# Mobile welding station with a collaborative robot arm

## Who needs it and why
- Small fabrication shops with batches too short for a fixed robot cell. They order it from our catalogue and roll it to the job.
- It is a hand-pushed cart that carries a collaborative arm with a MIG torch, a wire feeder, a welding power source and the arm's controller.

## What it must do
- Weld curved fillets on work that stands on the floor, up to 600 mm in front of the cart.
- Arm payload 5 kg, joint speed at least 150°/s, repeatability ±0.1 mm.
- Weld at 350 A, 60% duty.
- The arm can also be set on the customer's own steel table beside the cart, without tools. Two people lift it: at most 40 kg.

## Size and handling
- Cart, with the arm aside: at most 1300 mm long, 700 wide (800 mm doors) and 1700 high (van).
- At most 250 kg with a full wire spool.
- Takes a 300 N push lengthwise at the top of its frame.
- Stands firm on floors uneven by 3 mm.

## Must fit
- Tool face ISO 9409-1-50-4-M6. Arm foot: four M8 on a 132 mm circle.
- 15 kg spools of 1.2 mm wire, with ISO 544 bores.
- 230 V single-phase for the arm, usually 300 W; 380 V three-phase for welding.
- Gas, and any coolant, come from beside the cart.

## Environment and safety
- Spatter, grinding dust and splashes: arm to IP54.
- The operator can stop arm and arc at the cart and from 2 m away. The arm must not drop when power fails.

## Cost and making
- 100 stations a year; direct cost at most €18,000 each.
- We are a sheet-metal and machine shop with two fitters. Dedicated tooling may cost €20,000 in all.

---

**Where the arm stands**

The floor work in front of the cart settles the layout. With the torch hanging down, the last wrist joint sits about 530 mm above the tip, so for a weld at floor level that joint is 530 mm up. I put the arm low, with its shoulder 387 mm above the floor, and give it links of 425 and 395 mm and a wrist offset of 102 mm. At that height the last axis reaches √(820² − 140²) + 102 = 910 mm from the base axis. If the base stood in the middle of an 1100 mm deck, only 360 mm of that would lie in front of the cart. At 190 mm from the front edge I get 720 mm. Six joints let the torch keep its angle round a curve.

The other units go behind the arm. In one row on the deck, the base (about 270 mm), welder (640) and feeder (480) make 1390 mm, over the 1300 limit. Side by side, welder (300), feeder (190) and controller (155) would take 645 of the 700 mm and leave the welder's louvres little air. So the welder stands on the deck, and the feeder and controller stand on a shelf at 1006 mm. The gap between welder and shelf takes spare cable.

The frame is 50 x 50 x 2.5 mm S235 tube, sawn, welded and powder-coated, which needs no tooling. A 300 N push on the top rail at 1465 mm puts 150 N on each tall post. Even if the shelf gave no support, 150 N x 1320 mm over a section modulus of about 7000 mm³ is 28 MPa. The deck is 4 mm plate and the shelf 3 mm. Bought casters have a screwed pad that goes 3.5 mm below the wheel's own level, so the cart can be jacked off its wheels.

**A base that comes off without tools**

Bolts need tools and holes in the customer's table, and edge clamps need an edge. I use three switchable magnets of 3 kN on a 112 mm radius. With two magnets as the tipping line, the third has a lever of 168 mm, so a joint's 150 N m peak pulls it with 0.9 kN. Twisting is harder: 150 N m / 0.112 m / 3 is 450 N a magnet, which needs a friction of 0.15 at full hold. A 10 mm keeper plate under the 4 mm deck carries the flux. Bent 4 mm webs join the magnets under an 8 mm carrier plate.

Between the carrier and the stainless adapter under the arm lies 3 mm of phenolic laminate, and the six screws run in glass-epoxy sleeves. Welding current therefore can't return through the arm's bearings.

**Two joint sizes, three of each**

With the arm stretched level and the wrist turned for the longest lever, I estimate the shoulder's load as 9.81 x (10.1 kg x 0.21 m + 2.7 x 0.65 + 3.2 x 0.85 + 5.4 x 1.03) = 119 N m. The payload's centre is taken 100 mm beyond the tool face. At the wrist, the same payload and the wrist's own weight come to about 12 N m.

One size for all six joints would be simplest to stock. But three large modules in the wrist add about 3 kg each at 0.87 m, or 77 N m, and 196 N m is past what the shoulder can give. Six sizes would multiply the castings' tooling. I settle on three large modules, 116 mm across, and three small ones, 80 mm across.

For the gears, a planetary with 3 arcminutes of play moves the torch 0.8 mm at 922 mm. Strain wave units avoid that, and come with crossed-roller output bearings. The large motor gives 1.85 N m x 101 x 0.74 = 138 N m without end; its gear takes 140 on average and 204 at repeated peaks. I rate the joint at 130 and 150. The small motor gives 0.3 x 101 x 0.6 = 18 N m, and its gear limits the joint to 14; I allow 28 at peak. At 3000 rpm the large joints turn at 3000 / 101 x 6 = 178°/s. The small motor gives its 100 W at 0.3 N m, which is 3180 rpm, or 189°/s at the joint. Spring-applied brakes of 1.5 and 0.35 N m hold 151 and 35 N m at the output, so the arm stays up without power. But 151 N m is only 1.27 times the shoulder's estimated load, which leaves little to catch an arm that is moving down. Stretched level and moving down at 178°/s, the arm carries ½ x 9.6 kg m² x (3.1 rad/s)² = 46 J and, friction aside, would sink more than 50° before this brake stopped it. Before release the shoulder needs a stronger brake, sized from the weighed arm and a stop at full speed, within what the gear can take, and the large joints must grow longer to take it.

Each housing is a T: the barrel holds the drive, the branch takes the next link. Milled from solid, the large one starts as a 5.6 kg block and mostly becomes chips. At 300 of each size a year I have both investment-cast in A356, then bored. The elbow is sand-cast over one core. The straight links are turned 6061 tube; the upper arm's 90 mm tube with 3 mm wall sees 9 MPa at 150 N m. The output flanges are 7075 and the motor shafts 42CrMo4, with ground seats.

Links meet in spigots with radial screws and one dowel. At a large joint, 150 N m on a 52 mm radius is 2.9 kN, or 196 MPa of shear in the 5 mm hardened pin, which has a 2.5 mm bore there for its puller. The dowels also bring the links back to the same angle after service.

The cost aim decides the joint caps and their rings. They would need four injection moulds for 300 pieces each a year, so they are sintered from nylon powder.

**Wires through turning joints**

An outside harness would snag and catch spatter. I run loose, fine-stranded wires, seven as far as the last drive and four on to the tool, through a tube in each joint's centre, 15 mm in the bore for large joints and 8 for small. Grommets grip the wires at the drives, so the twist spreads along the free length between. The torch cable is too thick for that, and slides through a ring strapped to the forearm. About 4.5 m of arm cable lies coiled on the deck for work on a table.

**Torch and welding current**

A spacer, disc, cranked bracket and split clamp hold the torch, with dowels at each joint to keep the tool point. Torch and holder weigh about 1.7 kg. I buy a 350 A, 60% power unit and a liquid-cooled 350 A torch. The heating equals 350 x √0.6 = 271 A without end, so the main leads are 95 mm². The welder, feeder and controller cases are cut, punched and bent sheet steel. The live wire drive stands on its own laminate plate.

**Building and servicing it**

The cart is welded and coated, then loaded with welder, controller and feeder. The fitters build the six modules on the bench and join them from the foot outward, threading wires as they go; caps, torch and the controller's door come last. Four screws open a joint cap. The controller's door swings 120°.

**Check against the brief**

- Floor reach: met, 720 mm at the last axis for 600 asked. Leaning the wrist 12° outward, to bring the nozzle from 57° to 45°, leaves about 610 mm straight ahead.
- Payload: to be tested. By calculation it takes 119 of 130 N m at the shoulder and 12 of 14 at the wrist, but the masses are estimates and the torch cable's pull isn't included.
- Speed: met, 178°/s for 150. Repeatability: to be tested.
- Welding current: met by the ratings of power unit and torch, with a cooler beside the cart.
- Arm set on a table: missed. It needs no tools, but its hold isn't safe until the edge clamps are worked out and tested; about 34 kg with base and torch, to be weighed with the clamps.
- Size: met, about 1150 x 625 x 1490 mm over hoses and coiled cable, within 1300 x 700 x 1700. Mass: about 215 kg, to be weighed.
- Push: met, 28 MPa of the steel's 235. Nor does it tip the cart: 300 N x 1.465 m = 440 N m, against about 215 kg x 9.81 x 0.4 m = 840 N m. Uneven floor: not shown. The pads' 3.5 mm leave 0.5 mm for the welded frame's own twist, which has to be measured and shimmed out at the casters.
- Tool face, foot, spool bore and supplies: met, with M6 on 50 mm, M8 on 132 mm, a hub for 50.5 to 53 mm bores, and 230 V and 380 V inlets. The usual 300 W and IP54: to be tested.
- Stops: met for the arc, with one button on the controller and one on a box with a 2.8 m lead. They cut arm power, arc and wire feed, and the brakes close, as they do when power fails. That the arm then stops at once and doesn't drop is missed until the shoulder's stronger brake is worked out.
- Cost and tooling: not costed. Before release, quotes for parts, castings and tools must be summed against €18,000 and €20,000, and the hours for 100 stations a year against two fitters. Shared modules, tube frame, bent sheet and printed caps serve them.

Some weak spots stay open. The magnets resist sliding only by friction, so the steel must be free of oil, and a table thinner than the deck and keeper may hold less. The arm could then slide or fall, so before release its base must also get hand-screwed clamps to the edge of table or deck, tested on thin, oiled steel with sudden stops. Their number, force and seat on the base, below the laminate so that they don't bridge it, have to be worked out. The clamps keep the arm near an edge and can't stop it tipping out over that edge, so the tests must also set the thinnest table on which the magnets alone do. A knock above about 50 N at the torch's tip can turn the wrist, so the controller must notice that at the output encoders and stop arm and arc, which is still to be worked out. The joints have no hard stops and can reach deck, posts and welder, so a work zone that keeps the arm off them must still be set in the controller and tested. The model doesn't yet have the stronger shoulder brake, the longer large joints or the edge clamps.

design.py (build123d, millimetres) builds the pieces and their assembly, and ends with product, the parts list, where each made piece names the folder of its shop programs. Its other words: bodies: what moves as one, the first standing still; joins: how the copies of a body hold; joints: a tree, each at 0 in the pose drawn; stops: copies that meet at the end of a range; couples: gears, screws, belts and cables; cables: drawn only; order: each copy with the way it comes from, and how far; show: about six seconds of the product at work; yearly: how many are made in a year; spec: the ratings, loads, sizes and flows of such a product; drives: what moves each axis; tools: tool points with their payload; harnesses: wires and cables with their ends, holds and runs, cut to length; tolerances: datums, sizes and fits that matter, by piece. Part 1 of 5:

FILE: design.py
"""Mobile cobot welding cart: a six-axis 5 kg arm on a magnetic base, with MIG torch, wire feeder, welder and controller."""

import math
from dataclasses import dataclass
from functools import cache
from types import SimpleNamespace

from build123d import *


ADD, CUT = Mode.ADD, Mode.SUBTRACT
UP, DOWN, FRONT, REAR, NEAR, FAR = (0, 0, 1), (0, 0, -1), (-1, 0, 0), (1, 0, 0), (0, -1, 0), (0, 1, 0)
PITCH = {2.5: 0.45, 3: 0.5, 4: 0.7, 5: 0.8, 6: 1, 8: 1.25, 12: 1.75, 16: 1.5}
LEAD_IN = 0.5  # chamfer at seats and spigots
SLIP = 0.05  # a spigot up to 80 across is this much under its bore
BOND = 0.06  # play of a bonded seat
BEARING_BOND = 0.02  # play for the retaining compound round a fixed bearing
CENTRING = 0.02  # play of the pilots that centre gear, motor shaft and encoders on one another
LIGHT_PRESS, PIN_PRESS, HUB_PRESS, PRESS = 0.01, 0.02, 0.025, 0.03  # interference of a bearing (k6), of a dowel, of a hub that a puller parts (p6), and of a seat that stays
BOARD_T = 1.6

# Cart
DECK_L, DECK_W, DECK_Z, DECK_T = 1100, 600, 145, 4
TUBE, TUBE_R = 50, 4
TUBE_WALL = 2.5
TALL_X, SHORT_X, CART_H = 335, 881, 1490
SHELF_Z, SHELF_END, SHELF_T = 1006, 1052, 3
CROSS_X = (400, 640, SHORT_X)  # tubes under the deck
KEEPER_W, KEEPER_T = 340, 10  # with the deck, steel thick enough for the magnets' full flux
RAIL_Y, RAIL_Z, SHELF_RAIL_Z = (DECK_W - TUBE) / 2, DECK_Z - DECK_T - TUBE / 2, SHELF_Z - SHELF_T - TUBE / 2
TUBES = {  # length over all, mitre at the start, mitre at the end
    "side rail": (DECK_L, True, True), "end rail": (DECK_W, True, True), "cross tube": (DECK_W - 2 * TUBE, False, False),
    "tall post": (CART_H - DECK_Z, False, True), "short post": (SHELF_Z - SHELF_T - TUBE - DECK_Z, False, False),
    "shelf rail": (SHELF_END - TALL_X - TUBE / 2, False, True)}
CASTER_X, CASTER_Y, CASTER_PLATE, CASTER_HOLES, CASTER_PLATE_T, CASTER_TOP_T = 68, 250, 90, 70, 8, 5
CASTER_H = DECK_Z - DECK_T - TUBE - CASTER_PLATE_T
WHEEL_D, WHEEL_W, WHEEL_TRAIL, PAD_OFFSET, PAD_LIFT, PAD_DROP = 50, 24, 28, -16, 7, 3.5

# Magnetic base, in heights above the deck
ARM_X, ARM_Y = 190, 10
MAGNET, MAGNET_H, MAGNET_R, MAGNET_CAP_H, BASE_TURN = 60, 54, 112, 10, -15
MAGNET_SCREWS = ((-16, 18), (18, 18))  # along the magnet's side, and height
WEB_T, WEB_R, WEB_LOW, WEB_TOP, WEB_END = 4, 68, 5, 67, 140
CARRIER_D, CARRIER_T, INSULATOR_T, ADAPTER_D, ADAPTER_T = 160, 8, 3, 172, 12
ADAPTER_PCD, BUSH_D, BUSH_T, WASHER_T = 90, 18, 2, 1.6
FOOT_Z = DECK_Z + WEB_TOP + CARRIER_T + INSULATOR_T + ADAPTER_T

# Arm: axes and pose
SHOULDER_H, UPPER_ARM, FOREARM, FLANGE_REACH = 152, 425, 395, 100
UPPER_LEAN, FOREARM_RISE, WRIST_RISE, FOOT_TURN = 7.5, 5.5, 7, -72
FOOT_D, FOOT_PCD, FOOT_CONE, FOOT_SEAT, FOOT_CABLE_Z = 149, 132, 52, 12, 16
UPPER_D, UPPER_BORE, BAND_START, BAND_END, BAND_T = 90, 84, 65, 93, 1.5
FOREARM_D, FOREARM_BORE, ELBOW_BEND_END, ELBOW_END, ELBOW_SPIGOT, ELBOW_WALL = 78, 70, 76, 92, 18, 4.5
COUPLER_L, COUPLER_BORE, FOREARM_SEAT, FOREARM_RELIEF = 18, 56, 22, 73.5
STRAP_X, STRAP_W, CONDUIT_D = 78, 40, 32
RATIO = 101  # 200 and 202 teeth, flexspline fixed

# Joint modules. z runs from the output seam to the cap
LARGE = SimpleNamespace(
    name="Large", d=116, length=132, branch_d=114, branch_z=66, branch_l=78, blend=7,
    spigot=104, slip=0.08, spigot_l=15, link_m=4, link_n=8, link_start=22.5, link_sink=9.4, pin=5, pin_turn=270,
    gear=110, gear_seat=30, brim_t=3, race_z=12, race_d=88, gear_pcd=102, gear_m=4, gear_n=12, gear_screw=25,
    spline_d=85, spline_z=(-7, 5), mesh_d=64, out_pcd=77, out_screw=25, rim_z=4.5,
    wall_z=(32, 44), shaft=25, shaft_bore=20, flat=0.7, seal_d=32, seal_w=4, bearing="6805", bearing_d=37, bearing_w=7, bearing_split=28.8,
    stator=85, stack=(48.5, 69.5), winding=3.5, air_gap=52, rotor_bore=28,
    room=100, carrier_z=(74, 84), carrier_pcd=93, small_m=3, carrier_screw=16, channel=24, channel_x=46, lead_x=38,
    brake=70, brake_watts=7, brake_h=12, brake_pcd=62, brake_screw=16, post_pcd=82, post_h=18, tube=19, tube_bore=15, tube_seat=17, tube_bearing="6703", tube_bearing_d=23,
    board_d=96, board_flat=34, board_hole=10, bundle=4.8, fork_x=42, pad=(-27, 12, -35, -22), cap_bore=95, cap_pcd=107,
    gear_torque=(140, 204), rated=130, peak=150)  # the motor gives 1.85 N m x 101 x 0.74 = 138 N m without end
SMALL = SimpleNamespace(
    name="Small", d=80, length=96, branch_d=78, branch_z=50, branch_l=52, blend=9,
    spigot=66, slip=SLIP, spigot_l=11, link_m=3, link_n=6, link_start=0, link_sink=7.2, pin=4, pin_turn=210,
    gear=70, gear_seat=22, brim_t=2.5, race_z=8, race_d=54, gear_pcd=64, gear_m=3, gear_n=8, gear_screw=20,
    spline_d=50, spline_z=(-5, 3), mesh_d=36, out_pcd=44, out_screw=16, rim_z=3.5,
    wall_z=(23, 32), shaft=17, shaft_bore=13, flat=0.5, seal_d=23, seal_w=3, bearing="6803", bearing_d=26, bearing_w=5, bearing_split=19.9,
    stator=50, stack=(36, 46), winding=3, air_gap=30, rotor_bore=19.5,
    room=66, carrier_z=(50, 57.5), carrier_pcd=58, small_m=2.5, carrier_screw=12, channel=18, channel_x=28.5, lead_x=21.5,
    brake=42, brake_watts=4, brake_h=9.5, brake_pcd=35, brake_screw=12, post_pcd=54, post_h=15, tube=12, tube_bore=8, tube_seat=10, tube_bearing="6700", tube_bearing_d=15,
    board_d=64, board_flat=21, board_hole=8, bundle=3.6, fork_x=27, pad=(-19, 9, -23, -13), cap_bore=64, cap_pcd=72,
    gear_torque=(14, 36), rated=14, peak=28)  # the motor gives 0.3 N m x 101 x 0.6 = 18 N m without end
SEAM, LINK_SCREW, CAP_T, CAP_RING_T, CAP_SCREW, SPACER_H, READER_T, SPRING_ROOM = 0.5, 10, 1.5, 2.5, 8, 5, 1, 1
LINK_PIN, PLATE_T, PLATE_SKIRT, TUBE_BEARING_W, GROMMET_LIP, PAD_SQUEEZE, SPACER_TAIL = 10, 1.5, 4, 4, 1.5, 0.5, 8
GASKET_T, GASKET_ROOM, FELT_T, FELT_GRIP, LIP_GRIP = 1.5, 1, 2, 0.6, 0.7  # seals are drawn free, reaching into what squeezes them
FOOT_H = SHOULDER_H - LARGE.branch_z
UPPER_TUBE_L = UPPER_ARM - 2 * (LARGE.branch_l - LARGE.spigot_l)
FOREARM_TUBE_L = FOREARM - ELBOW_END - SMALL.branch_l

# End module, in depths from the seam of J6. The face is ISO 9409-1-50-4-M6
FLANGE_L = FLANGE_REACH - SMALL.branch_z
FLANGE_D, FLANGE_PCD, FLANGE_RECESS, FLANGE_BOSS = 63, 50, 31.5, 8
LIGHT_Z, LIGHT_W, LIGHT_D, BUTTON_Z = 14, 5, 75, 31
TOOL_BOARD_Z, TOOL_BOARD_D, TOOL_BOARD_PCD, TOOL_BOARD_HOLE = 22, 58, 51, 12
FLANGE_FLOOR_CHAMFER = 3  # walls the tool's screw holes off from the hollow under the board

# Torch holder, in depths from the flange face
GRIP_L, GRIP_TOP_D, GRIP_WAIST, GRIP_D, DISC_T = 118, 78, 59, 72, 15
GRIP_BORE, GRIP_FLOOR, GRIP_HOLLOW, GRIP_MOUTH = 38, 44, 58, 64
DISC_SPIGOT, TORCH_DOWEL, TORCH_DOWEL_L, DISC_DOWEL_X = 8, 4, 8, 21
BRACKET_W, BRACKET_T, BRACKET_BACK, BRACKET_LEG, BRACKET_DROP = 32, 16, 28, (88, 108), 131
TORCH_X, TORCH_D, CLAMP_H, CLAMP_W, CLAMP_CAP, CLAMP_GAP, CLAMP_SCREW_Y = 131, 36, 26, 58, 26, 1, 23.5
NECK_D, NECK_DROP, NECK_R, NECK_BEND, NECK_RUN, HOLDER_L, NOZZLE_L = 16, 80, 40, 57, 82, 13, 56

# Welder: x from the front edge of its sides, z from the deck
WELDER_X, WELDER_L, WELDER_W, WELDER_FOOT, WELDER_SEAM, WELDER_H, WELDER_BEVEL = 464, 611, 300, 50, 515, 547, 16
SKIN_T, CHASSIS_T, BEZEL, LID_NOSE, LID_X = 1.2, 2, 20, 44, 63
NOSE_Z, NOSE_R = 365, 280  # the front edge sweeps back from this height
SIDE_SCREWS = {"front": ((27, 105), (27, 288)), "brow": ((55, 472),), "chassis": ((334, 67),), "back": ((593, 108), (593, 293), (593, 478))}
LID_SCREWS = tuple((x, y) for x in (LID_X + 20, WELDER_L - 12) for y in (-70, 70))
LOUVRE_L, LOUVRE_W, LOUVRE_H, LOUVRE_X, LOUVRE_Z, LOUVRE_PITCH, LOUVRE_N = 70, 14, 5, (81, 168), 92, 21.5, 15
HANDLE_X, HANDLE_W, HANDLE_H, HANDLE_Y = (46, 574), 32, 56, 122
WELDER_FEET = tuple((x, y) for x in (96, 528) for y in (-112, 112))
INVERTER_SCREWS = tuple((x, y) for x in (170, 450) for y in (-100, 100))
WORK_SOCKET, POWER_SOCKET = (95, 105), (-105, 128)  # y and z
WELDER_GLANDS, FEEDER_SOCKET, WELDER_SWITCH = {"mains": (118, 440), "link": (74, 440)}, (30, 440), (-40, 440)  # y and z
BROW_Z, BROW_H, BROW_END, NOSE_LAP = 385, 8, 98, 42  # the nose's seam, the rim round the panel above it, and how far brow and front reach under the sides
STIFFENER_X, STIFFENER_H, STIFFENER_W, STIFFENER_T, STIFFENER_LAP = (100, 570), 24, 16, 1.5, 9

# Wire feeder: x from the hoop's uprights, z from the shelf
FEEDER_X, FEEDER_Y, FEEDER_L, FEEDER_W, FEEDER_FLOOR, FEEDER_T = 462, 10, 481, 190, 40, 3
HOOP_D, HOOP_WALL, HOOP_R, HOOP_KNEE, HOOP_SLOPE, HOOP_RUN, HOOP_TAIL = 16, 1.5, 30, 236, 24, 292, 85
HOOP_Y, HOOP_Z = FEEDER_W / 2 - FEEDER_T - HOOP_D / 2, FEEDER_FLOOR - FEEDER_T - HOOP_D / 2
HOOD_T, HOOD_RUN, WALL_Y, WALL_T = 1.5, 222, 50, 5
FEEDER_FEET = tuple((x, y) for x in (104, 412) for y in (-77, 77))
WIRE_Y, WIRE_Z, DRIVE_X, DRIVE_L, DRIVE_TOP = -40, 119, 124.5, 168, 166
MODULE, ROLL_TEETH, PINION_TEETH = 1.5, 25, 27
ROLL_D = MODULE * ROLL_TEETH
PINION_Z = WIRE_Z - ROLL_D / 2 - math.sqrt((MODULE * (ROLL_TEETH + PINION_TEETH) / 2) ** 2 - ROLL_D ** 2)
MOTOR_TILT, MOTOR_OFFSET, MOTOR_REACH = 35, 21, 174
SPOOL_X, SPOOL_Z, SPOOL_D, SPOOL_W, SPOOL_CORE, SPOOL_BORE, SPOOL_GAP = 430, 252, 268, 100, 137, 52, 30
HUB_D = 50  # takes the 50.5 to 53 bore of ISO 544 spools
VALVE_X, VALVE_Y = 292, -45
COUPLINGS = ((-40, 176), (-5, 75))  # coolant couplings in the hood, y and z

# Controller: x from its left side, y from its back, z from the shelf
CABINET_X, CABINET_Y, CABINET_W, CABINET_H, CABINET_T = 385, 120, 452, 390, 1.5
CABINET_D, BACKPLATE_T, TERMINAL_H, TERMINAL_IN = 150, 6, 8, 11
CORNER_LEG, CORNER_L, CORNER_T, CORNER_BOLT, CORNER_PITCH = 28, 142, 2, 16, 80
CABINET_UNITS = {  # x, z, width, height, depth
    "Power supply": (145, 290, 200, 110, 50), "Computer": (345, 270, 130, 150, 45), "Safety relay": (135, 130, 100, 90, 70),
    "Mains filter": (350, 90, 90, 50, 40), "Braking resistor": (245, 108, 60, 165, 30), "Bus breaker": (46, 130, 18, 80, 65), "Earth bar": (350, 43, 80, 22, 8)}
CABINET_GLANDS = {"mains": (CABINET_W, 92, 50), "link": (CABINET_W, 92, 95)}
ARM_SOCKET, BOX_SOCKET, BUTTON_BOX, STOP_BUTTON = (48, 100, 0), (0, 45, 45), (0, 70, 190), (0, 100, 340)  # the floor, and the side that faces the arm
MAINS_SWITCH, NETWORK_SOCKET, FAN = (CABINET_W, 62, 150), (CABINET_W, 105, 150), (CABINET_W, 72, 250)
CABINET_STUD, CART_STUD, DOOR_STUD, AIR_OUTLET = (CABINET_W - CABINET_T, 42, 45), (290, 95, 0), (395, 110), (130, 290)
FRAME_W, FRAME_T, DOOR_GAP, DOOR_LIP, DOOR_PLAY, DOOR_SEAL_T, DOOR_OPEN = 12, 3, 3, 16, 1, 4.5, 120
HINGE_OUT, HINGE_Y, HINGE_Z, DOOR_SCREW_X, DOOR_SCREW_Z, FILTER_CUTOUT = 8, 134, (62, 345), 19, (80, 310), 92
MOUNT_X, MOUNT_Z, BACKPLATE_SCREW_X = 37, 27, 67  # wall-mount recesses and screws in the back, from its corners


def frame(origin, x, z):
    return Plane(origin, x_dir=x, z_dir=z).location


def facing(origin, z):
    return Plane(origin, z_dir=z).location


def polar(r, angle):
    return r * math.cos(math.radians(angle)), r * math.sin(math.radians(angle))


def point(place, x=0, y=0, z=0):
    return [round(v, 4) for v in (place * Pos(x, y, z)).position]


def way(place, x=0, y=0, z=0):
    return [round(v, 6) for v in (place * Pos(x, y, z)).position - place.position]


def ring(pcd, count, z=0, start=0, out=1):
    """Places on a bolt circle, looking up or down."""
    return [Rot(0, 0, start + 360 * k / count) * Pos(pcd / 2, 0, z) * Rot(0 if out > 0 else 180, 0, 0) for k in range(count)]


def spokes(d, count, z=0, start=0):
    """Places round a cylinder, looking outward."""
    return [Rot(0, 0, start + 360 * k / count) * Pos(d / 2, 0, z) * Rot(0, 90, 0) for k in range(count)]


def branch(j):
    """The mouth of a housing's branch."""
    return frame((j.branch_l, 0, j.branch_z), FAR, REAR)


# The chain of the arm. A joint's housing lies at J, its output flange at OUT
FLIP = Rot(180, 0, 0)
BASE = Pos(ARM_X, ARM_Y, DECK_Z) * Rot(0, 0, BASE_TURN)
FOOT = Pos(ARM_X, ARM_Y, FOOT_Z) * Rot(0, 0, FOOT_TURN)
OUT1 = FOOT * Pos(0, 0, FOOT_H)
J1 = OUT1 * Rot(0, 0, -90 - FOOT_TURN)
OUT2 = J1 * branch(LARGE)
J2 = OUT2 * Rot(0, 0, 90 + UPPER_LEAN)
J3 = J2 * Pos(UPPER_ARM, 0, 0) * Rot(0, 0, 180)
OUT3 = J3 * Rot(0, 0, -90 - UPPER_LEAN - FOREARM_RISE)
FORE = OUT3 * frame((0, 0, -LARGE.branch_l), FAR, REAR)
J4 = OUT3 * frame((FOREARM, 0, SMALL.branch_z - LARGE.branch_l), FRONT, DOWN)
OUT4 = J4 * Rot(0, 0, WRIST_RISE - FOREARM_RISE - 90)
J5 = OUT4 * branch(SMALL).inverse()
OUT5 = J5 * Rot(0, 0, 0)
J6 = OUT5 * branch(SMALL).inverse()
OUT6 = J6 * Rot(0, 0, 180)
END = OUT6 * FLIP
TOOL = END * Pos(0, 0, FLANGE_L)
BRACKET = TOOL * Pos(0, 0, GRIP_L + DISC_T)
TORCH = BRACKET * Pos(TORCH_X, 0, BRACKET_DROP)
NECK_END = TORCH * Pos(0, 0, NECK_DROP) * Rot(0, -NECK_BEND, 0) * Pos(0, 0, NECK_RUN)
STRAP = FORE * Pos(0, 0, STRAP_X) * Rot(0, 0, -108)
LARGE.housings, LARGE.outputs, SMALL.housings, SMALL.outputs = (J1, J2, J3), (OUT1, OUT2, OUT3), (J4, J5, J6), (OUT4, OUT5, OUT6)

CASTERS = [Pos(x, y, 0) * Rot(0, 0, turn) for x, turn in ((CASTER_X, 0), (DECK_L - CASTER_X, 180)) for y in (-CASTER_Y, CASTER_Y)]
MAGNETS = [BASE * at for at in ring(2 * MAGNET_R, 3)]
WELDER = Pos(WELDER_X, 0, DECK_Z)
FEEDER = Pos(FEEDER_X, FEEDER_Y, SHELF_Z)
DRIVE = FEEDER * frame((DRIVE_X, WIRE_Y, WIRE_Z), REAR, NEAR)
ROLLS = [(x * ROLL_D, y * ROLL_D / 2) for y in (-1, 1) for x in (-1, 1)]
PINION = DRIVE * Pos(0, PINION_Z - WIRE_Z, 0)
HUB = FEEDER * frame((SPOOL_X, WALL_Y, SPOOL_Z), REAR, NEAR)
SLOPE = Pos(0, 0, HOOP_KNEE) * Rot(0, -HOOP_SLOPE, 0)
CABINET = Pos(CABINET_X, CABINET_Y, SHELF_Z)


@dataclass
class Holes:
    """Like holes. Each place lies on the mouth and looks out of the material."""
    places: list
    d: float
    depth: float
    thread: float = 0  # tapped length; d is then the thread's size
    sink: float = 0  # countersink diameter
    bore: tuple = ()  # counterbore diameter and depth
    ream: bool = False
    fine: float = 0  # pitch, if not coarse

    @property
    def pitch(self):
        return self.fine or PITCH[self.d]

    @property
    def drill(self):
        return round(self.d - self.pitch, 2) if self.thread else self.d

    @property
    def seats(self):
        """Where the screws' heads come to lie."""
        drop = (self.sink - 2.24 * math.floor(self.d)) / 2 if self.sink else self.bore[1] if self.bore else 0
        return [at * Pos(0, 0, -drop) for at in self.places]


def blind(places, m, engaged):
    """Tapped holes for screws that go in so far."""
    return Holes(places, m, engaged + 4 * PITCH[m], engaged + 2 * PITCH[m])


def drill(*groups):
    top, over = (Align.CENTER, Align.CENTER, Align.MAX), 0.2
    for holes in groups:
        with Locations(*[at * Pos(0, 0, over) for at in holes.places]):
            Cylinder(holes.drill / 2, holes.depth + over, align=top, mode=CUT)
            if holes.thread:
                Cylinder(holes.d / 2, holes.thread + over, align=top, mode=CUT)
            if holes.sink:
                Cone(holes.d / 2 - over, holes.sink / 2 + over, (holes.sink - holes.d) / 2 + 2 * over, align=top, mode=CUT)
            if holes.bore:
                Cylinder(holes.bore[0] / 2, holes.bore[1] + over, align=top, mode=CUT)


def chamfered(outline):
    """A turned outline of (diameter, z) or (diameter, z, chamfer) as plain (radius, z) corners."""
    corners, out = [Vector(p[0] / 2, p[1]) for p in outline], []
    for k, p in enumerate(outline):
        beside = (corners[k - 1], corners[(k + 1) % len(corners)])
        out += [corners[k] + (q - corners[k]).normalized() * p[2] for q in beside] if len(p) > 2 else [corners[k]]
    return [(p.X, p.Y) for p in out]


def turned(outline, mode=ADD, at=Location()):
    with BuildSketch(Plane(at * frame((0, 0, 0), FRONT, FAR))) as half:
        Polygon(*chamfered(outline), align=None)
    revolve(half.sketch, Axis(at.position, Plane(at).z_dir), mode=mode)


def outline_face(corners):
    """A face through (x, y) or (x, y, radius) corners."""
    with BuildSketch() as shape:
        Polygon(*[tuple(p[:2]) for p in corners], align=None)
        for p in corners:
            if len(p) > 2:
                fillet(shape.vertices().sort_by_distance((*p[:2], 0))[0], p[2])
    return shape.sketch


def prism(corners, start, end, plane=Plane.XY, mode=ADD):
    extrude(plane.offset(start) * outline_face(corners), end - start, dir=plane.z_dir, mode=mode)


def oblong(x0, x1, y0, y1, r=0):
    return [(x, y, r) if r else (x, y) for x, y in ((x0, y0), (x1, y0), (x1, y1), (x0, y1))]


def block(x0, x1, y0, y1, z0, z1, r=0, mode=ADD):
    prism(oblong(x0, x1, y0, y1, r), z0, z1, mode=mode)


def rod(d, start, end, *places, mode=ADD):
    with Locations(*[at * Pos(0, 0, (start + end) / 2) for at in places or [Location()]]):
        Cylinder(d / 2, abs(end - start), mode=mode)


def hexagon(flats):
    return [polar(flats / math.sqrt(3), 60 * k) for k in range(6)]


def folded(path, t, r):
    """The section of a sheet bent to inner radius r. The path is its outer side and turns left."""
    points = [Vector(*p) for p in path]
    normals = [(b - a).normalized().rotate(Axis.Z, 90) for a, b in zip(points, points[1:])]
    inner = [p + (m + n) * (t / (1 + m.dot(n))) for p, m, n in zip(points, normals[:1] + normals, normals + normals[-1:])]
    side = lambda row, radius: [(p.X, p.Y, radius) if 0 < k < len(row) - 1 else (p.X, p.Y) for k, p in enumerate(row)]
    return side(points, r + t) + side(inner[::-1], r)


def sleeve(bore, d, start, end):
    return [(bore, start), (d, start), (d, end), (bore, end)]


def round_piece(outline, *holes):
    with BuildPart() as piece:
        turned(outline)
        drill(*holes)
    return piece.part


def plate(corners, t, *holes):
    with BuildPart() as piece:
        prism(corners, 0, t)
        drill(*holes)
    return piece.part


# Standard parts

@cache
def cap_screw(m, length):
    head, key = {2.5: (4.5, 2), 3: (5.5, 2.5), 4: (7, 3), 5: (8.5, 4), 6: (10, 5), 8: (13, 6)}[m]
    with BuildPart() as screw:
        turned([(0, -length), (m, -length, 0.12 * m), (m, 0), (head, 0), (head, m, 0.1 * m), (0, m)])
        prism(hexagon(key), 0.45 * m, m, mode=CUT)
    return screw.part


@cache
def sunk_screw(m, length):
    with BuildPart() as screw:
        turned([(0, -length), (m, -length, 0.1 * m), (m, -0.62 * m), (2.24 * m, 0), (0, 0)])
        prism(hexagon({3: 2, 4: 2.5}[m]), -0.44 * m, 0, mode=CUT)
    return screw.part


@cache
def button_screw(m, length):
    head, high, key = {2.5: (4.7, 1.4, 1.5), 3: (5.7, 1.65, 2), 6: (10.5, 3.3, 4)}[m]
    with BuildPart() as screw:
        turned([(0, -length), (m, -length, 0.12 * m), (m, 0), (head, 0), (head, 0.15 * high), (0.8 * head, 0.6 * high), (0.5 * head, high), (0, high)])
        prism(hexagon(key), 0.4 * high, high, mode=CUT)
    return screw.part


@cache
def tapping_screw(d=4.8, length=13, head=9.5, high=3.5):
    with BuildPart() as screw:
        turned([(0, -length), (d, -length, 0.3 * d), (d, 0), (head, 0), (head, 0.45 * high), (0.6 * head, high), (0, high)])
        block(-2.3, 2.3, -0.5, 0.5, 1.5, high, mode=CUT)
        block(-0.5, 0.5, -2.3, 2.3, 1.5, high, mode=CUT)
    return screw.part


@cache
def standoff(high, tail=5):
    """M3, male below and female above."""
    with BuildPart() as post:
        prism(hexagon(5.5), 0, high)
        rod(3, -tail, 0)
        rod(3, high - min(high - 0.5, 6), high, mode=CUT)
    return post.part


def lock_nut():
    """ISO 7040 M6."""
    with BuildPart() as nut:
        prism(hexagon(10), 0, 5.2)
        rod(9, 0, 7)
        rod(6, 0, 7, mode=CUT)
    return nut.part


def make_gland(m, flats, bore):
    with BuildPart() as gland:
        turned([(0, -8), (m, -8), (m, 0), (m - 1, 0), (m - 1, 20), (flats - 0.5, 20), (m - 1, 25), (0, 25)])
        prism(hexagon(flats), 0, 3.5)
        prism(hexagon(flats), 5.5, 20)
        rod(bore, -8, 25, mode=CUT)
    return gland.part


def make_gland_nut(m):
    return plate(hexagon(m + 6), 5, Holes([Pos(0, 0, 5)], m, 5))


def grommet(bore, hole, wall, lip=3):
    """For a wall that lies from z = -wall to 0."""
    return round_piece([(bore, -wall - lip), (hole + 3, -wall - lip, 1), (hole + 3, -wall), (hole, -wall), (hole, 0), (hole + 3, 0), (hole + 3, lip, 1), (bore, lip)])


# Joint modules

def socket_holes(j, at=Location()):
    """Countersunk holes round a mouth that takes a spigot; the screws are painted with the arm"""
    return Holes([at * s for s in spokes(j.branch_d, j.link_n, -j.spigot_l / 2, j.link_start)], j.link_m + 0.3, (j.branch_d - j.spigot) / 2 + 1, sink=j.link_sink)


def spigot_holes(j, z, d=None, through=0):
    places = spokes(d or j.spigot, j.link_n, z, j.link_start)
    return Holes(places, j.link_m, through, through) if through else blind(places, j.link_m, LINK_SCREW - (j.branch_d - j.spigot) / 2)


def socket_pin(j, at=Location()):
    """A dowel through socket and spigot takes the torque off the screws, and keeps the links' angle when they are parted and joined again"""
    return Holes([at * s for s in spokes(j.branch_d, 1, -j.spigot_l / 2, j.pin_turn)], j.pin, (j.branch_d - j.spigot) / 2 + 1, ream=True)


def spigot_pin(j, z):
    return Holes(spokes(j.spigot, 1, z, j.pin_turn), j.pin - PIN_PRESS, LINK_PIN + 1 - (j.branch_d - j.spigot) / 2, ream=True)


def make_link_pin(j):
    """DIN 7979, with a thread for the puller."""
    return round_piece([(0, -LINK_PIN), (j.pin, -LINK_PIN, 0.4), (j.pin, 0, 0.2), (j.pin / 2, 0), (j.pin / 2, -6), (0, -6)])


@cache
def housing_skin(name, stock=0):
    j = LARGE if name == "Large" else SMALL
    with BuildPart() as skin:
        turned(sleeve(0, j.d, SEAM - stock, j.length + stock))
        rod(j.branch_d, 0, j.branch_l + stock, frame((0, 0, j.branch_z), DOWN, REAR))
        fillet([e for e in skin.edges() if e.geom_type not in (GeomType.LINE, GeomType.CIRCLE)], j.blend)
    return skin.part


def housing_bore(j):
    """From the mouth: gear seat, seal seat, bearing seat, stator seat, room for brake and boards."""
    (front, back), seat = j.wall_z, j.bearing_d + BEARING_BOND
    return [(j.gear + 2 * LEAD_IN, SEAM), (j.gear, SEAM + LEAD_IN), (j.gear, j.gear_seat), (j.race_d + 2, j.gear_seat), (j.race_d + 2, front),
            (j.seal_d, front, LEAD_IN), (j.seal_d, back - j.bearing_w), (seat, back - j.bearing_w), (seat, back, LEAD_IN),
            (j.stator - 3, back), (j.stator - 3, j.stack[0]), (j.stator, j.stack[0]), (j.stator, j.carrier_z[0], LEAD_IN),
            (j.room, j.carrier_z[0]), (j.room, j.length - LEAD_IN), (j.room + 2 * LEAD_IN, j.length)]


def socket_bore(j):
    return [(0, -j.spigot_l), (j.spigot, -j.spigot_l), (j.spigot, -LEAD_IN), (j.spigot + 2 * LEAD_IN, 0), (0, 0)]


def branch_pocket(j):
    """The cored hollow of the branch, and the channel that leads the wires back to the boards."""
    with BuildPart() as pocket:
        rod(j.spigot - 6, 0, j.branch_l, frame((0, 0, j.branch_z), DOWN, REAR))
        turned(sleeve(0, j.d - 1, 0, j.length), CUT)
        prism(oblong(-j.channel / 2, j.channel / 2, j.branch_z - j.channel / 2, j.branch_z + j.spigot / 2 - 4, 5), j.channel_x, j.branch_l, Plane.YZ)
    return pocket.part


def housing_holes(j):
    return {"gear": blind(ring(j.gear_pcd, j.gear_n, j.gear_seat, 180 / j.gear_n, -1), j.gear_m, j.race_z + j.gear_screw - j.gear_seat),
            "carrier": blind(ring(j.carrier_pcd, 4, j.carrier_z[0], 45), j.small_m, j.carrier_screw - j.carrier_z[1] + j.carrier_z[0]),
            "cap": blind(ring(j.cap_pcd, 4, j.length, 45), j.small_m, 5.7),
            "link": socket_holes(j, branch(j)), "pin": socket_pin(j, branch(j))}


def housing(j):
    skin, pocket = housing_skin(j.name), branch_pocket(j)
    with BuildPart() as body:
        add(skin)
        turned([(0, SEAM), *housing_bore(j), (0, j.length)], CUT)
        add(pocket, mode=CUT)
        turned(socket_bore(j), CUT, branch(j) * Rot(0, 0, 90))
        drill(*housing_holes(j).values())
    return body.part


def make_large_housing():
    return housing(LARGE)


def make_small_housing():
    return housing(SMALL)


def output_flange_outline(j):
    floor = j.spline_z[0]
    return [(j.tube - 2, -j.spigot_l, 1), (j.spigot - j.slip, -j.spigot_l, LEAD_IN), (j.spigot - j.slip, j.rim_z + 1, LEAD_IN), (j.spline_d, j.rim_z + 1, LEAD_IN), (j.spline_d, floor),
            (j.mesh_d + 2, floor), (j.mesh_d + 2, floor - 0.5), (j.tube, floor - 0.5, 0.3), (j.tube, 1.5 - j.spigot_l), (j.tube - 2, 1.5 - j.spigot_l)]


def output_flange_holes(j):
    return {"gear": Holes(ring(j.out_pcd, j.gear_n, -j.spigot_l, 180 / j.gear_n, -1), j.gear_m + 0.4, j.spigot_l + j.spline_z[0], bore=(2 * j.gear_m, j.gear_m + 0.3)),
            "link": spigot_holes(j, -j.spigot_l / 2), "pin": spigot_pin(j, -j.spigot_l / 2)}


def make_large_output_flange():
    return round_piece(output_flange_outline(LARGE), *output_flange_holes(LARGE).values())


def make_small_output_flange():
    return round_piece(output_flange_outline(SMALL), *output_flange_holes(SMALL).values())


def levels(j):
    """Heights in the stack behind the motor."""
    reader = j.carrier_z[1] + j.post_h
    return SimpleNamespace(bearings=(j.wall_z[1] - j.bearing_w, j.carrier_z[0] + 0.5), brake_top=j.carrier_z[1] + j.brake_h, shaft_end=reader - 3.5,
                           hub_end=j.carrier_z[1] + 8, shoulder=reader - 3, track=reader - 1, reader=reader, plate=reader + READER_T, board=reader + READER_T + PLATE_T + SPACER_H)


def shaft_flats(j):
    """The ends that drive the wave generator and the brake disc."""
    return (j.spline_z[0] + 1, j.spline_z[1]), (j.carrier_z[1] + 1, levels(j).shaft_end)


def shaft_outline(j):
    (start, cam), (hub, end) = shaft_flats(j)
    seat, tip, collar, rear = j.shaft + LIGHT_PRESS, j.shaft - 1 + HUB_PRESS, j.stack[1] + 1, levels(j).bearings[1]
    return [(j.shaft_bore, start), (tip, start, 0.3), (tip, cam), (seat, cam), (seat, j.wall_z[1]), (j.rotor_bore - BOND, j.wall_z[1], 0.3),
            (j.rotor_bore - BOND, collar), (j.rotor_bore + 2, collar), (j.rotor_bore + 2, collar + 2), (j.rotor_bore, collar + 2), (j.rotor_bore, rear),
            (seat, rear), (seat, hub), (tip, hub), (tip, end, 0.3), (j.shaft_bore, end)]


def flat_y(j):
    return (j.shaft - 1) / 2 - j.flat


def motor_shaft(j):
    with BuildPart() as shaft:
        turned(shaft_outline(j))
        for start, end in shaft_flats(j):
            block(-j.shaft, j.shaft, flat_y(j), j.shaft, start, end, mode=CUT)
    return shaft.part


def make_large_motor_shaft():
    return motor_shaft(LARGE)


def make_small_motor_shaft():
    return motor_shaft(SMALL)


def cable_tube_outline(j):
    """Pressed into the output flange up to its shoulder. The rear step carries the output encoder ring and a ball bearing."""
    start, shoulder, end, seat = 1.5 - j.spigot_l, levels(j).shoulder, levels(j).plate + TUBE_BEARING_W, j.tube_seat + LIGHT_PRESS
    return [(j.tube_bore, start, 1), (j.tube + PRESS, start, 0.3), (j.tube + PRESS, shoulder, 0.2), (seat, shoulder), (seat, end, 0.2), (j.tube_bore, end, LEAD_IN)]


def make_large_cable_tube():
    return round_piece(cable_tube_outline(LARGE))


def make_small_cable_tube():
    return round_piece(cable_tube_outline(SMALL))


def carrier_outline(j):
    (front, back), floor = j.carrier_z, levels(j).bearings[1] + j.bearing_w + SPRING_ROOM
    return [(j.bearing_d, front, LEAD_IN), (j.room - CENTRING, front, LEAD_IN), (j.room - CENTRING, back, LEAD_IN), (j.seal_d - 1, back), (j.seal_d - 1, floor), (j.bearing_d, floor)]


def carrier_holes(j):
    top, t = j.carrier_z[1], j.carrier_z[1] - j.carrier_z[0]
    return {"housing": Holes(ring(j.carrier_pcd, 4, top, 45), j.small_m + 0.4, t), "brake": Holes(ring(j.brake_pcd, 3, top, 60), j.small_m, t, t),
            "posts": Holes(ring(j.post_pcd, 3, top, 60), 3, t, t)}


def carrier_notch(j):
    return oblong(j.lead_x - 3.5, j.room, -j.channel / 2, j.channel / 2, 3.5)


def bearing_carrier(j):
    with BuildPart() as carrier:
        turned(carrier_outline(j))
        prism(carrier_notch(j), *j.carrier_z, mode=CUT)
        drill(*carrier_holes(j).values())
    return carrier.part


def make_large_bearing_carrier():
    return bearing_carrier(LARGE)


def make_small_bearing_carrier():
    return bearing_carrier(SMALL)


def cap_outline(j):
    """The screws draw its rim down on the housing; the gasket lies inside the rim."""
    top, rim = CAP_T + CAP_RING_T, j.cap_pcd + 1
    return [(0, top - 2), (j.cap_bore - 8, top - 2), (j.cap_bore - 4, 0), (rim, 0), (rim, -GASKET_ROOM), (j.d, -GASKET_ROOM), (j.d, CAP_T),
            (j.cap_bore - 0.4, CAP_T), (j.cap_bore - 0.4, top, 0.4), (0, top)]


def cap_holes(j):
    return Holes(ring(j.cap_pcd, 4, CAP_T, 45), j.small_m + 0.5, CAP_T + GASKET_ROOM)


def cap_gasket(j):
    return round_piece(sleeve(j.room - 3, j.cap_pcd + 0.4, 0, GASKET_T), Holes(ring(j.cap_pcd, 4, GASKET_T, 45), j.small_m + 0.2, GASKET_T))


def make_large_cap_gasket():
    return cap_gasket(LARGE)


def make_small_cap_gasket():
    return cap_gasket(SMALL)


def make_large_cap():
    return round_piece(cap_outline(LARGE), cap_holes(LARGE))


def make_small_cap():
    return round_piece(cap_outline(SMALL), cap_holes(SMALL))


def cap_ring_outline(j):
    return [(j.cap_bore, 0), (j.d, 0), (j.d, CAP_RING_T, 0.8), (j.cap_bore, CAP_RING_T)]


def cap_ring_holes(j):
    return Holes(ring(j.cap_pcd, 4, CAP_RING_T, 45), j.small_m + 0.5, CAP_RING_T, bore=(2 * j.small_m + 0.3, 1.4))


def make_large_cap_ring():
    return round_piece(cap_ring_outline(LARGE), cap_ring_holes(LARGE))


def make_small_cap_ring():
    return round_piece(cap_ring_outline(SMALL), cap_ring_holes(SMALL))


def post_holes(j, top, t):
    return Holes(ring(j.post_pcd, 3, top, 60), 3.2, t)


def drive_plate_outline(j):
    """Its rim lies in the housing's bore and hands it the drive's heat; the skirt centres the reader, and the hub the cable tube's bearing."""
    hub, rim = j.tube_bearing_d + 4, j.room - CENTRING
    return [(j.tube_bearing_d, 0), (j.board_d, 0), (j.board_d, -PLATE_SKIRT, 0.2), (rim, -PLATE_SKIRT, 0.3), (rim, PLATE_T, 0.3), (hub, PLATE_T),
            (hub, TUBE_BEARING_W), (j.tube_bearing_d, TUBE_BEARING_W)]


def drive_plate_gap(j):
    """The way of the wires past the plate, round the fork that holds the bus."""
    half, tip = j.board_hole / 2 + 2, j.fork_x + 3
    side = [(tip, half), (j.board_flat, half, 3), (j.board_flat, j.d), (j.d, j.d)]
    return [(p[0], -p[1], *p[2:]) for p in side] + side[::-1]


def drive_plate(j):
    with BuildPart() as disc:
        turned(drive_plate_outline(j))
        prism(drive_plate_gap(j), -PLATE_SKIRT, PLATE_T, mode=CUT)
        rod(j.board_hole, 0, PLATE_T, Pos(j.fork_x, 0), mode=CUT)
        drill(post_holes(j, PLATE_T, PLATE_T))
    return disc.part


def make_large_drive_plate():
    return drive_plate(LARGE)


def make_small_drive_plate():
    return drive_plate(SMALL)


def make_gap_pad(j):
    """Soft filler between the power stage and the drive plate."""
    return plate(oblong(*j.pad, 2), SPACER_H + PAD_SQUEEZE)


def grommet_places(j):
    """The bus is held on both sides of each joint: in the middle of the drive board, and in the next drive plate's fork."""
    return {"shaft": Pos(0, 0, levels(j).board + BOARD_T), "branch": Pos(j.fork_x, 0, levels(j).plate + PLATE_T)}


def round_board(j, outline):
    t = max(p[1] for p in outline)
    with BuildPart() as board:
        turned(outline)
        block(j.board_flat, j.d, -j.d, j.d, 0, t, mode=CUT)
        drill(post_holes(j, t, t))
    return board.part


def drive_plugs(j):
    """Middles of the headers: bus through the branch, bus through the shaft, motor, brake, encoders, and on the large board the wrist's fused bus."""
    spots = {"J1": (13, 0), "J2": (-13, 2), "J3": (-5, -26), "J4": (16, 13), "J5": (-2, 26), "J6": (-21, 0)}
    return {ref: (x * j.board_d / 64, y * j.board_d / 64) for ref, (x, y) in spots.items()}


def make_large_drive_board():
    return round_board(LARGE, sleeve(LARGE.board_hole, LARGE.board_d, 0, BOARD_T))


def make_small_drive_board():
    return round_board(SMALL, sleeve(SMALL.board_hole, SMALL.board_d, 0, BOARD_T))


# Bought parts of a joint

def make_flexspline(j):
    brim, cup = j.gear_seat - j.brim_t, j.mesh_d - 0.2
    return round_piece([(cup - 1.2, j.spline_z[0] + 1), (cup, j.spline_z[0] + 1), (cup, j.gear_seat - 0.8), (j.race_d + 2, j.gear_seat - 0.8), (j.race_d + 2, brim),
                        (j.gear - CENTRING, brim), (j.gear - CENTRING, j.gear_seat, LEAD_IN), (cup - 1.2, j.gear_seat)], gear_holes(j))


def gear_holes(j):
    return Holes(ring(j.gear_pcd, j.gear_n, j.race_z, 180 / j.gear_n, -1), j.gear_m + 0.5, j.gear_seat - j.race_z)


def raceway(j, play):
    """The vee in which the crossed rollers run."""
    middle, d = (j.race_z + j.gear_seat - j.brim_t) / 2, j.race_d + play
    return [(d, j.race_z), (d, middle - 2), (d + 4, middle), (d, middle + 2), (d, j.gear_seat - j.brim_t)]


def make_output_bearing_outer(j):
    return round_piece([*raceway(j, 0.06), (j.gear - CENTRING, j.gear_seat - j.brim_t), (j.gear - CENTRING, j.race_z)], gear_holes(j))


def output_threads(j):
    return Holes(ring(j.out_pcd, j.gear_n, j.spline_z[1], 180 / j.gear_n, -1), j.gear_m, 3 * j.gear_m, 3 * j.gear_m)


def make_output_bearing_inner(j):
    return round_piece([(j.mesh_d + 2, j.spline_z[1]), (j.spline_d - 0.5, j.spline_z[1]), (j.spline_d - 0.5, j.race_z), *raceway(j, 0), (j.mesh_d + 2, j.gear_seat - j.brim_t)], output_threads(j))


def make_circular_spline(j):
    front, back = j.spline_z
    return round_piece([(j.mesh_d, front), (j.spline_d - CENTRING, front, LEAD_IN), (j.spline_d - CENTRING, back), (j.mesh_d, back)],
                       Holes(ring(j.out_pcd, j.gear_n, back, 180 / j.gear_n), j.gear_m + 0.4, back - front))


def keyed(j, outline, start, end):
    """A hub whose bore has the shaft's flat."""
    with BuildPart() as hub:
        turned(outline)
        block(-j.shaft / 4, j.shaft / 4, flat_y(j) + 0.02, j.shaft / 2, start, end)
    return hub.part


def make_wave_generator(j):
    start, end = shaft_flats(j)[0]
    return keyed(j, [(j.shaft - 1, start), (j.mesh_d - 1.6, start), (j.mesh_d - 1.6, end), (j.shaft - 1, end, 0.15)], start, end)


def make_stator(j):
    (front, back), bore = j.stack, j.air_gap + 1
    return round_piece([(bore, front), (bore + 2, front), (bore + 2, front - j.winding, 1), (j.stator - 4, front - j.winding, 1), (j.stator - 4, front), (j.stator - BOND, front, LEAD_IN),
                        (j.stator - BOND, back), (j.stator - 3, back), (j.stator - 3, back + j.winding), (bore + 2, back + j.winding, 1), (bore + 2, back), (bore, back)])


def make_rotor(j):
    return round_piece([(j.rotor_bore, j.stack[0] - 1), (j.air_gap, j.stack[0] - 1), (j.air_gap, j.stack[1] + 1), (j.rotor_bore, j.stack[1] + 1, LEAD_IN)])


def ball_row(j, play):
    """The row of balls, drawn as a ridge on the inner ring that runs in the outer ring's groove"""
    middle, d = j.bearing_w / 2, j.bearing_split + play
    return [(d, 0), (d, middle - 1), (d + 2, middle), (d, middle + 1), (d, j.bearing_w)]


def make_motor_bearing_inner(j):
    return round_piece([(j.shaft, 0, 0.3), *ball_row(j, 0), (j.shaft, j.bearing_w, 0.3)])


def make_motor_bearing_outer(j):
    return round_piece([*ball_row(j, 0.06), (j.bearing_d, j.bearing_w, 0.3), (j.bearing_d, 0, 0.3)])


def make_wave_washer(j):
    return round_piece(sleeve(j.seal_d - 1, j.bearing_d - 1, 0, SPRING_ROOM))  # 1.8 high when free; drawn as the room it fills


def make_shaft_seal(j):
    rim = j.seal_d + 0.25
    return round_piece([(j.shaft - LIP_GRIP, 0), (j.shaft + 2, 0), (j.shaft + 3, j.seal_w - 1), (j.seal_d - 2, j.seal_w - 1), (j.seal_d - 2, 0), (rim, 0), (rim, j.seal_w), (j.shaft + 1, j.seal_w)])


def make_felt_ring(j):
    """Keeps the gear's grease out of the gap between motor shaft and cable tube."""
    return round_piece(sleeve(j.tube - FELT_GRIP, j.shaft, 0, FELT_T))


def make_output_seal(j):
    return round_piece([(j.spigot + 1.5, 1), (j.gear + 0.3, 1), (j.gear + 0.3, j.rim_z), (j.spigot + 1.5, j.rim_z), (j.spigot - LIP_GRIP, (1 + j.rim_z) / 2)])


def brake_holes(j):
    return Holes(ring(j.brake_pcd, 3, levels(j).brake_top, 60), j.small_m + 0.4, j.brake_h, bore=(2 * j.small_m, j.small_m))


def make_brake(j):
    base, top, disc = j.carrier_z[1], levels(j).brake_top, j.brake_pcd - 5
    return round_piece([(j.shaft + 6, base), (j.brake, base), (j.brake, top, LEAD_IN), (j.shaft + 6, top), (j.shaft + 6, base + 3.6), (disc, base + 3.6), (disc, base + 1.4), (j.shaft + 6, base + 1.4)], brake_holes(j))


def make_brake_disc(j):
    base, disc, hub, end = j.carrier_z[1], j.brake_pcd - 6, j.shaft + 4, levels(j).hub_end
    return keyed(j, [(j.shaft - 1, base + 1, 0.15), (hub, base + 1), (hub, base + 1.5), (disc, base + 1.5), (disc, base + 3.5), (hub, base + 3.5), (hub, end), (j.shaft - 1, end)], base + 1, end)


def make_motor_encoder_ring(j):
    """Its hub stops on the brake's, which sets the gap to the reader; its rim leaves the brake's screws free."""
    z, d, hub = levels(j), j.tube + 18, j.shaft + 4
    return keyed(j, [(j.shaft - 1, z.hub_end), (hub, z.hub_end), (hub, z.brake_top + 1), (d, z.brake_top + 1), (d, z.track), (d - 6, z.track), (d - 6, z.shaft_end), (j.shaft - 1, z.shaft_end)], z.hub_end, z.shaft_end)


def make_output_encoder_ring(j):
    z, hub = levels(j), j.tube_seat + 2
    return round_piece([(j.tube_seat, z.shoulder, 0.3), (j.tube + 10, z.shoulder), (j.tube + 10, z.track), (hub, z.track), (hub, z.plate), (j.tube_seat, z.plate)])


def make_encoder_reader(j):
    hole, d = j.tube_bearing_d + 1, j.board_d - CENTRING
    return round_board(j, [(hole, 0), (d, 0), (d, READER_T, 0.3), (hole, READER_T)])


def tube_ball_row(j, play):
    middle, d = TUBE_BEARING_W / 2, (j.tube_seat + j.tube_bearing_d) / 2 - 0.4 + play
    return [(d, 0), (d, middle - 0.6), (d + 1.2, middle), (d, middle + 0.6), (d, TUBE_BEARING_W)]


def make_tube_bearing_inner(j):
    return round_piece([(j.tube_seat, 0, 0.15), *tube_ball_row(j, 0), (j.tube_seat, TUBE_BEARING_W, 0.15)])


def make_tube_bearing_outer(j):
    return round_piece([*tube_ball_row(j, 0.06), (j.tube_bearing_d, TUBE_BEARING_W, 0.15), (j.tube_bearing_d, 0, 0.15)])


# Links

FOOT_OUTLINE = [(108, 0, LEAD_IN), (FOOT_D, 0, LEAD_IN), (FOOT_D, 6), (LARGE.branch_d, FOOT_CONE), (LARGE.branch_d, FOOT_H), (LARGE.spigot, FOOT_H, LEAD_IN),
                (LARGE.spigot, FOOT_H - LARGE.spigot_l), (96, FOOT_H - LARGE.spigot_l), (96, FOOT_H - LARGE.spigot_l - 4), (104, FOOT_H - LARGE.spigot_l - 8), (108, FOOT_CONE - 12)]
FOOT_POCKET, GLAND_X = 16, 65
FOOT_SLANT = math.degrees(math.atan2((FOOT_D - LARGE.branch_d) / 2, FOOT_CONE - 6))
FOOT_SCREW = Rot(0, 0, 20) * Pos(FOOT_D / 2, 0, 6) * Rot(0, 90 - FOOT_SLANT, 0) * Pos(-10, 0, 0)  # the arm's bonding screw, on the cone beside the gland
FOOT_HOLES = {"bolts": Holes(ring(FOOT_PCD, 4, FOOT_SEAT, 45), 9, FOOT_SEAT), "dowels": Holes(ring(FOOT_PCD, 2, 0, 90, -1), 8.03, 10, ream=True),
              "link": socket_holes(LARGE, Pos(0, 0, FOOT_H)), "pin": socket_pin(LARGE, Pos(0, 0, FOOT_H)),
              "earth": Holes([FOOT_SCREW], LARGE.link_m, LINK_SCREW + 3, LINK_SCREW + 1.5, sink=LARGE.link_sink),
              "cable": Holes(spokes(FOOT_D, 1, FOOT_CABLE_Z), 16, 24, 24, bore=(20, FOOT_D / 2 - GLAND_X), fine=1.5)}


def make_foot():
    with BuildPart() as foot:
        turned(FOOT_OUTLINE)
        with BuildSketch(Plane.XY.offset(FOOT_SEAT)):
            with PolarLocations(FOOT_PCD / 2 + 10, 4, 45):
                SlotCenterToCenter(20, FOOT_POCKET)
        extrude(amount=FOOT_CONE, mode=CUT)
        drill(*FOOT_HOLES.values())
    return foot.part


def make_foot_gland():
    with BuildPart() as gland:
        turned([(0, -10), (16, -10), (16, 0), (18.5, 0), (18.5, 3), (15, 3), (15, 9), (0, 9)])
        prism(hexagon(15), 9, 14)
        rod(9.5, -10, 14, mode=CUT)
    return gland.part

UPPER_END = [(UPPER_BORE, 0), (LARGE.spigot - LARGE.slip, 0, LEAD_IN), (LARGE.spigot - LARGE.slip, LARGE.spigot_l + 2), (UPPER_D, LARGE.spigot_l + 14)]
UPPER_OUTLINE = UPPER_END + [(p[0], UPPER_TUBE_L - p[1], *p[2:]) for p in UPPER_END[::-1]]
UPPER_HOLES = [holes(LARGE, z) for holes in (spigot_holes, spigot_pin) for z in (LARGE.spigot_l / 2, UPPER_TUBE_L - LARGE.spigot_l / 2)]


def make_upper_arm_tube():
    return round_piece(UPPER_OUTLINE, *UPPER_HOLES)


BAND_STRETCH = 2.4  # soft rings are made so much under the diameters that they grip
BAND_OUTLINE = [(LARGE.branch_d - BAND_STRETCH, BAND_START - LARGE.branch_l), (LARGE.branch_d + 2 * BAND_T, BAND_START - LARGE.branch_l), (LARGE.branch_d + 2 * BAND_T, 1),
                (UPPER_D + 3, BAND_END - LARGE.branch_l + 1), (UPPER_D - BAND_STRETCH, BAND_END - LARGE.branch_l + 1),
                (UPPER_D - BAND_STRETCH, BAND_END - LARGE.branch_l - 0.5), (LARGE.branch_d - BAND_STRETCH, 0)]


def make_seam_band():
    return round_piece(BAND_OUTLINE)


ELBOW_OUTLET = frame((ELBOW_END, 0, -LARGE.branch_l), FAR, REAR)
ELBOW_NECK, ELBOW_BORE = LARGE.spigot_l + 4, 58
ELBOW_HOLES = {"link": socket_holes(LARGE), "forearm": Holes([ELBOW_OUTLET * at for at in spokes(FOREARM_BORE, LARGE.link_n, ELBOW_SPIGOT / 2, LARGE.link_start)], LARGE.link_m, 8, 8),
               "pin": socket_pin(LARGE), "forearm pin": Holes([ELBOW_OUTLET * at for at in spokes(FOREARM_BORE, 1, ELBOW_SPIGOT / 2, LARGE.pin_turn)], LARGE.pin - PIN_PRESS, 7, ream=True)}


@cache
def elbow_bend(wall=0):
    """A quarter turn that narrows from the joint to the forearm."""
    sections = []
    for step in range(7):
        c, s = polar(1, 90 * step / 6)
        inner, outer = (Vector(ELBOW_BEND_END - (ELBOW_BEND_END - side * LARGE.branch_d / 2) * c, 0, -ELBOW_NECK - (LARGE.branch_l - ELBOW_NECK - side * FOREARM_D / 2) * s) for side in (1, -1))
        across = (inner - outer).normalized()
        sections.append(Plane((inner + outer) / 2, x_dir=across, z_dir=across.cross(Vector(FAR))) * Face(Wire.make_circle((inner - outer).length / 2 - wall)))
    with BuildPart() as bend:
        loft(sections)
    return bend.part


def make_elbow():
    skin, room, straight = elbow_bend(), elbow_bend(ELBOW_WALL), ELBOW_BEND_END - ELBOW_END
    with BuildPart() as elbow:
        add(skin)
        add(room, mode=CUT)
        turned([(LARGE.spigot - 6, -ELBOW_NECK), (LARGE.branch_d, -ELBOW_NECK), (LARGE.branch_d, 0), (LARGE.spigot, 0, LEAD_IN), (LARGE.spigot, -LARGE.spigot_l), (LARGE.spigot - 6, -LARGE.spigot_l)], at=Rot(0, 0, 180))
        turned([(ELBOW_BORE, straight), (FOREARM_D, straight), (FOREARM_D, 0), (FOREARM_BORE - SLIP, 0), (FOREARM_BORE - SLIP, ELBOW_SPIGOT, LEAD_IN), (ELBOW_BORE, ELBOW_SPIGOT)], at=ELBOW_OUTLET * Rot(0, 0, -90))
        drill(*ELBOW_HOLES.values())
    return elbow.part


FOREARM_STEP = [(FOREARM_BORE, FOREARM_SEAT), (FOREARM_RELIEF, FOREARM_SEAT)]
FOREARM_OUTLINE = [(FOREARM_BORE, 0, LEAD_IN), (FOREARM_D, 0, 0.3), (FOREARM_D, FOREARM_TUBE_L, 0.3), (FOREARM_BORE, FOREARM_TUBE_L, LEAD_IN),
                   *[(d, FOREARM_TUBE_L - z) for d, z in FOREARM_STEP], *FOREARM_STEP[::-1]]
FOREARM_HOLES = [Holes(spokes(FOREARM_D, j.link_n, z, j.link_start), j.link_m + 0.3, 5, sink=j.link_sink) for j, z in ((LARGE, ELBOW_SPIGOT / 2), (SMALL, FOREARM_TUBE_L - COUPLER_L / 2))]
FOREARM_PINS = [Holes(spokes(FOREARM_D, 1, z, hand * j.pin_turn), j.pin, 5, ream=True) for j, z, hand in ((LARGE, ELBOW_SPIGOT / 2, 1), (SMALL, FOREARM_TUBE_L - COUPLER_L / 2, -1))]


def make_forearm_tube():
    return round_piece(FOREARM_OUTLINE, *FOREARM_HOLES, *FOREARM_PINS)


COUPLER_OUTLINE = [(COUPLER_BORE, -COUPLER_L, 1), (FOREARM_BORE - SLIP, -COUPLER_L, LEAD_IN), (FOREARM_BORE - SLIP, 0), (SMALL.spigot - SLIP, 0),
                   (SMALL.spigot - SLIP, SMALL.spigot_l - 0.5, LEAD_IN), (COUPLER_BORE, SMALL.spigot_l - 0.5, 1)]
COUPLER_HOLES = [spigot_holes(SMALL, -COUPLER_L / 2, FOREARM_BORE, 8), spigot_holes(SMALL, SMALL.spigot_l / 2, through=6)]
COUPLER_PINS = [Holes(spokes(d, 1, z, -SMALL.pin_turn), SMALL.pin - PIN_PRESS, 8, ream=True) for d, z in ((FOREARM_BORE, -COUPLER_L / 2), (SMALL.spigot, SMALL.spigot_l / 2))]


def make_forearm_coupler():
    return round_piece(COUPLER_OUTLINE, *COUPLER_HOLES, *COUPLER_PINS)


STRAP_EYE = Pos(FOREARM_D / 2 + CONDUIT_D / 2 + 15, 0, STRAP_W / 2) * Rot(35, 0, 0)


def make_conduit_strap():
    """It grips the tube with its lining, and rides free over the elbow's cast neck."""
    neck = ELBOW_END - STRAP_X
    return round_piece([(FOREARM_D + 2, 0), (FOREARM_D + 5, 0), (FOREARM_D + 5, STRAP_W), (FOREARM_D, STRAP_W), (FOREARM_D, neck + 2), (FOREARM_D + 2, neck + 1)])


def make_conduit_holder(half):
    """The base or the lid of the ring that the conduit slides through."""
    with BuildPart() as holder:
        block(FOREARM_D / 2 - 2, FOREARM_D / 2 + 12, -10, 10, 8, STRAP_W - 8)
        rod(CONDUIT_D + 22, -18, 18, STRAP_EYE)
        rod(CONDUIT_D + 12, -25, 25, STRAP_EYE, mode=CUT)
        rod(FOREARM_D + 5, 0, STRAP_W, mode=CUT)
        split(bisect_by=Plane.YZ.offset(STRAP_EYE.position.X), keep=half)
    return holder.part


# End module

TOOL_FLANGE_OUTLINE = [(SMALL.spigot, 0, LEAD_IN), (SMALL.d, 0, LEAD_IN), (SMALL.d, FLANGE_L - FLANGE_BOSS, LEAD_IN), (FLANGE_D, FLANGE_L - FLANGE_BOSS), (FLANGE_D, FLANGE_L, LEAD_IN),
                       (FLANGE_RECESS, FLANGE_L, LEAD_IN), (FLANGE_RECESS, FLANGE_L - 6), (0, FLANGE_L - 6), (0, FLANGE_L - 11), (44, FLANGE_L - 11, FLANGE_FLOOR_CHAMFER), (44, TOOL_BOARD_Z),
                       (TOOL_BOARD_D + 2, TOOL_BOARD_Z), (TOOL_BOARD_D + 2, SMALL.spigot_l), (SMALL.spigot, SMALL.spigot_l)]
TOOL_FLANGE_HOLES = {"tool": blind(ring(FLANGE_PCD, 4, FLANGE_L, 45), 6, 9), "dowel": Holes(ring(FLANGE_PCD, 1, FLANGE_L), 6, 7, ream=True),
                     "board": blind(ring(TOOL_BOARD_PCD, 2, TOOL_BOARD_Z, 0, -1), 2.5, 4.5),
                     "link": Holes(spokes(SMALL.d, SMALL.link_n, SMALL.spigot_l / 2), SMALL.link_m + 0.3, 8, sink=SMALL.link_sink + 1),
                     "pin": Holes(spokes(SMALL.d, 1, SMALL.spigot_l / 2, -SMALL.pin_turn), SMALL.pin, 8, ream=True),
                     "light": Holes(spokes(SMALL.d, 6, LIGHT_Z + LIGHT_W / 2, 30), 4, 11),
                     "button": Holes(spokes(SMALL.d, 1, BUTTON_Z, -90), 12, 20, 20, bore=(16, 2), fine=1),
                     "socket": Holes(spokes(SMALL.d, 1, BUTTON_Z, 90), 8, 20, 20, bore=(12, 2), fine=1)}


def make_tool_flange():
    with BuildPart() as flange:
        turned(TOOL_FLANGE_OUTLINE, at=Rot(0, 0, 15))
        turned(sleeve(LIGHT_D, SMALL.d + 2, LIGHT_Z, LIGHT_Z + LIGHT_W), CUT)
        drill(*TOOL_FLANGE_HOLES.values())
    return flange.part


def make_light_ring():
    return round_piece(sleeve(LIGHT_D - BAND_STRETCH, SMALL.d, 0, LIGHT_W))


TOOL_PLUGS = {"J1": (0, 19), "J2": (-18, 0), "J3": (0, -18)}  # bus, button, tool socket


def make_tool_board():
    return round_piece(sleeve(TOOL_BOARD_HOLE, TOOL_BOARD_D, 0, BOARD_T), Holes(ring(TOOL_BOARD_PCD, 2, BOARD_T), 2.7, BOARD_T))


def make_guide_button():
    return round_piece([(0, -16), (12, -16), (12, 0), (15, 0), (15, 2.5, 0.8), (10.5, 2.5), (10.5, 1.5), (9.5, 1.5), (9.5, 2.8, 0.4), (0, 2.8)])


def make_tool_socket():
    return round_piece([(0, -16), (8, -16), (8, 0), (11, 0), (11, 2.5, 0.4), (7, 2.5), (7, -4), (0, -4)])
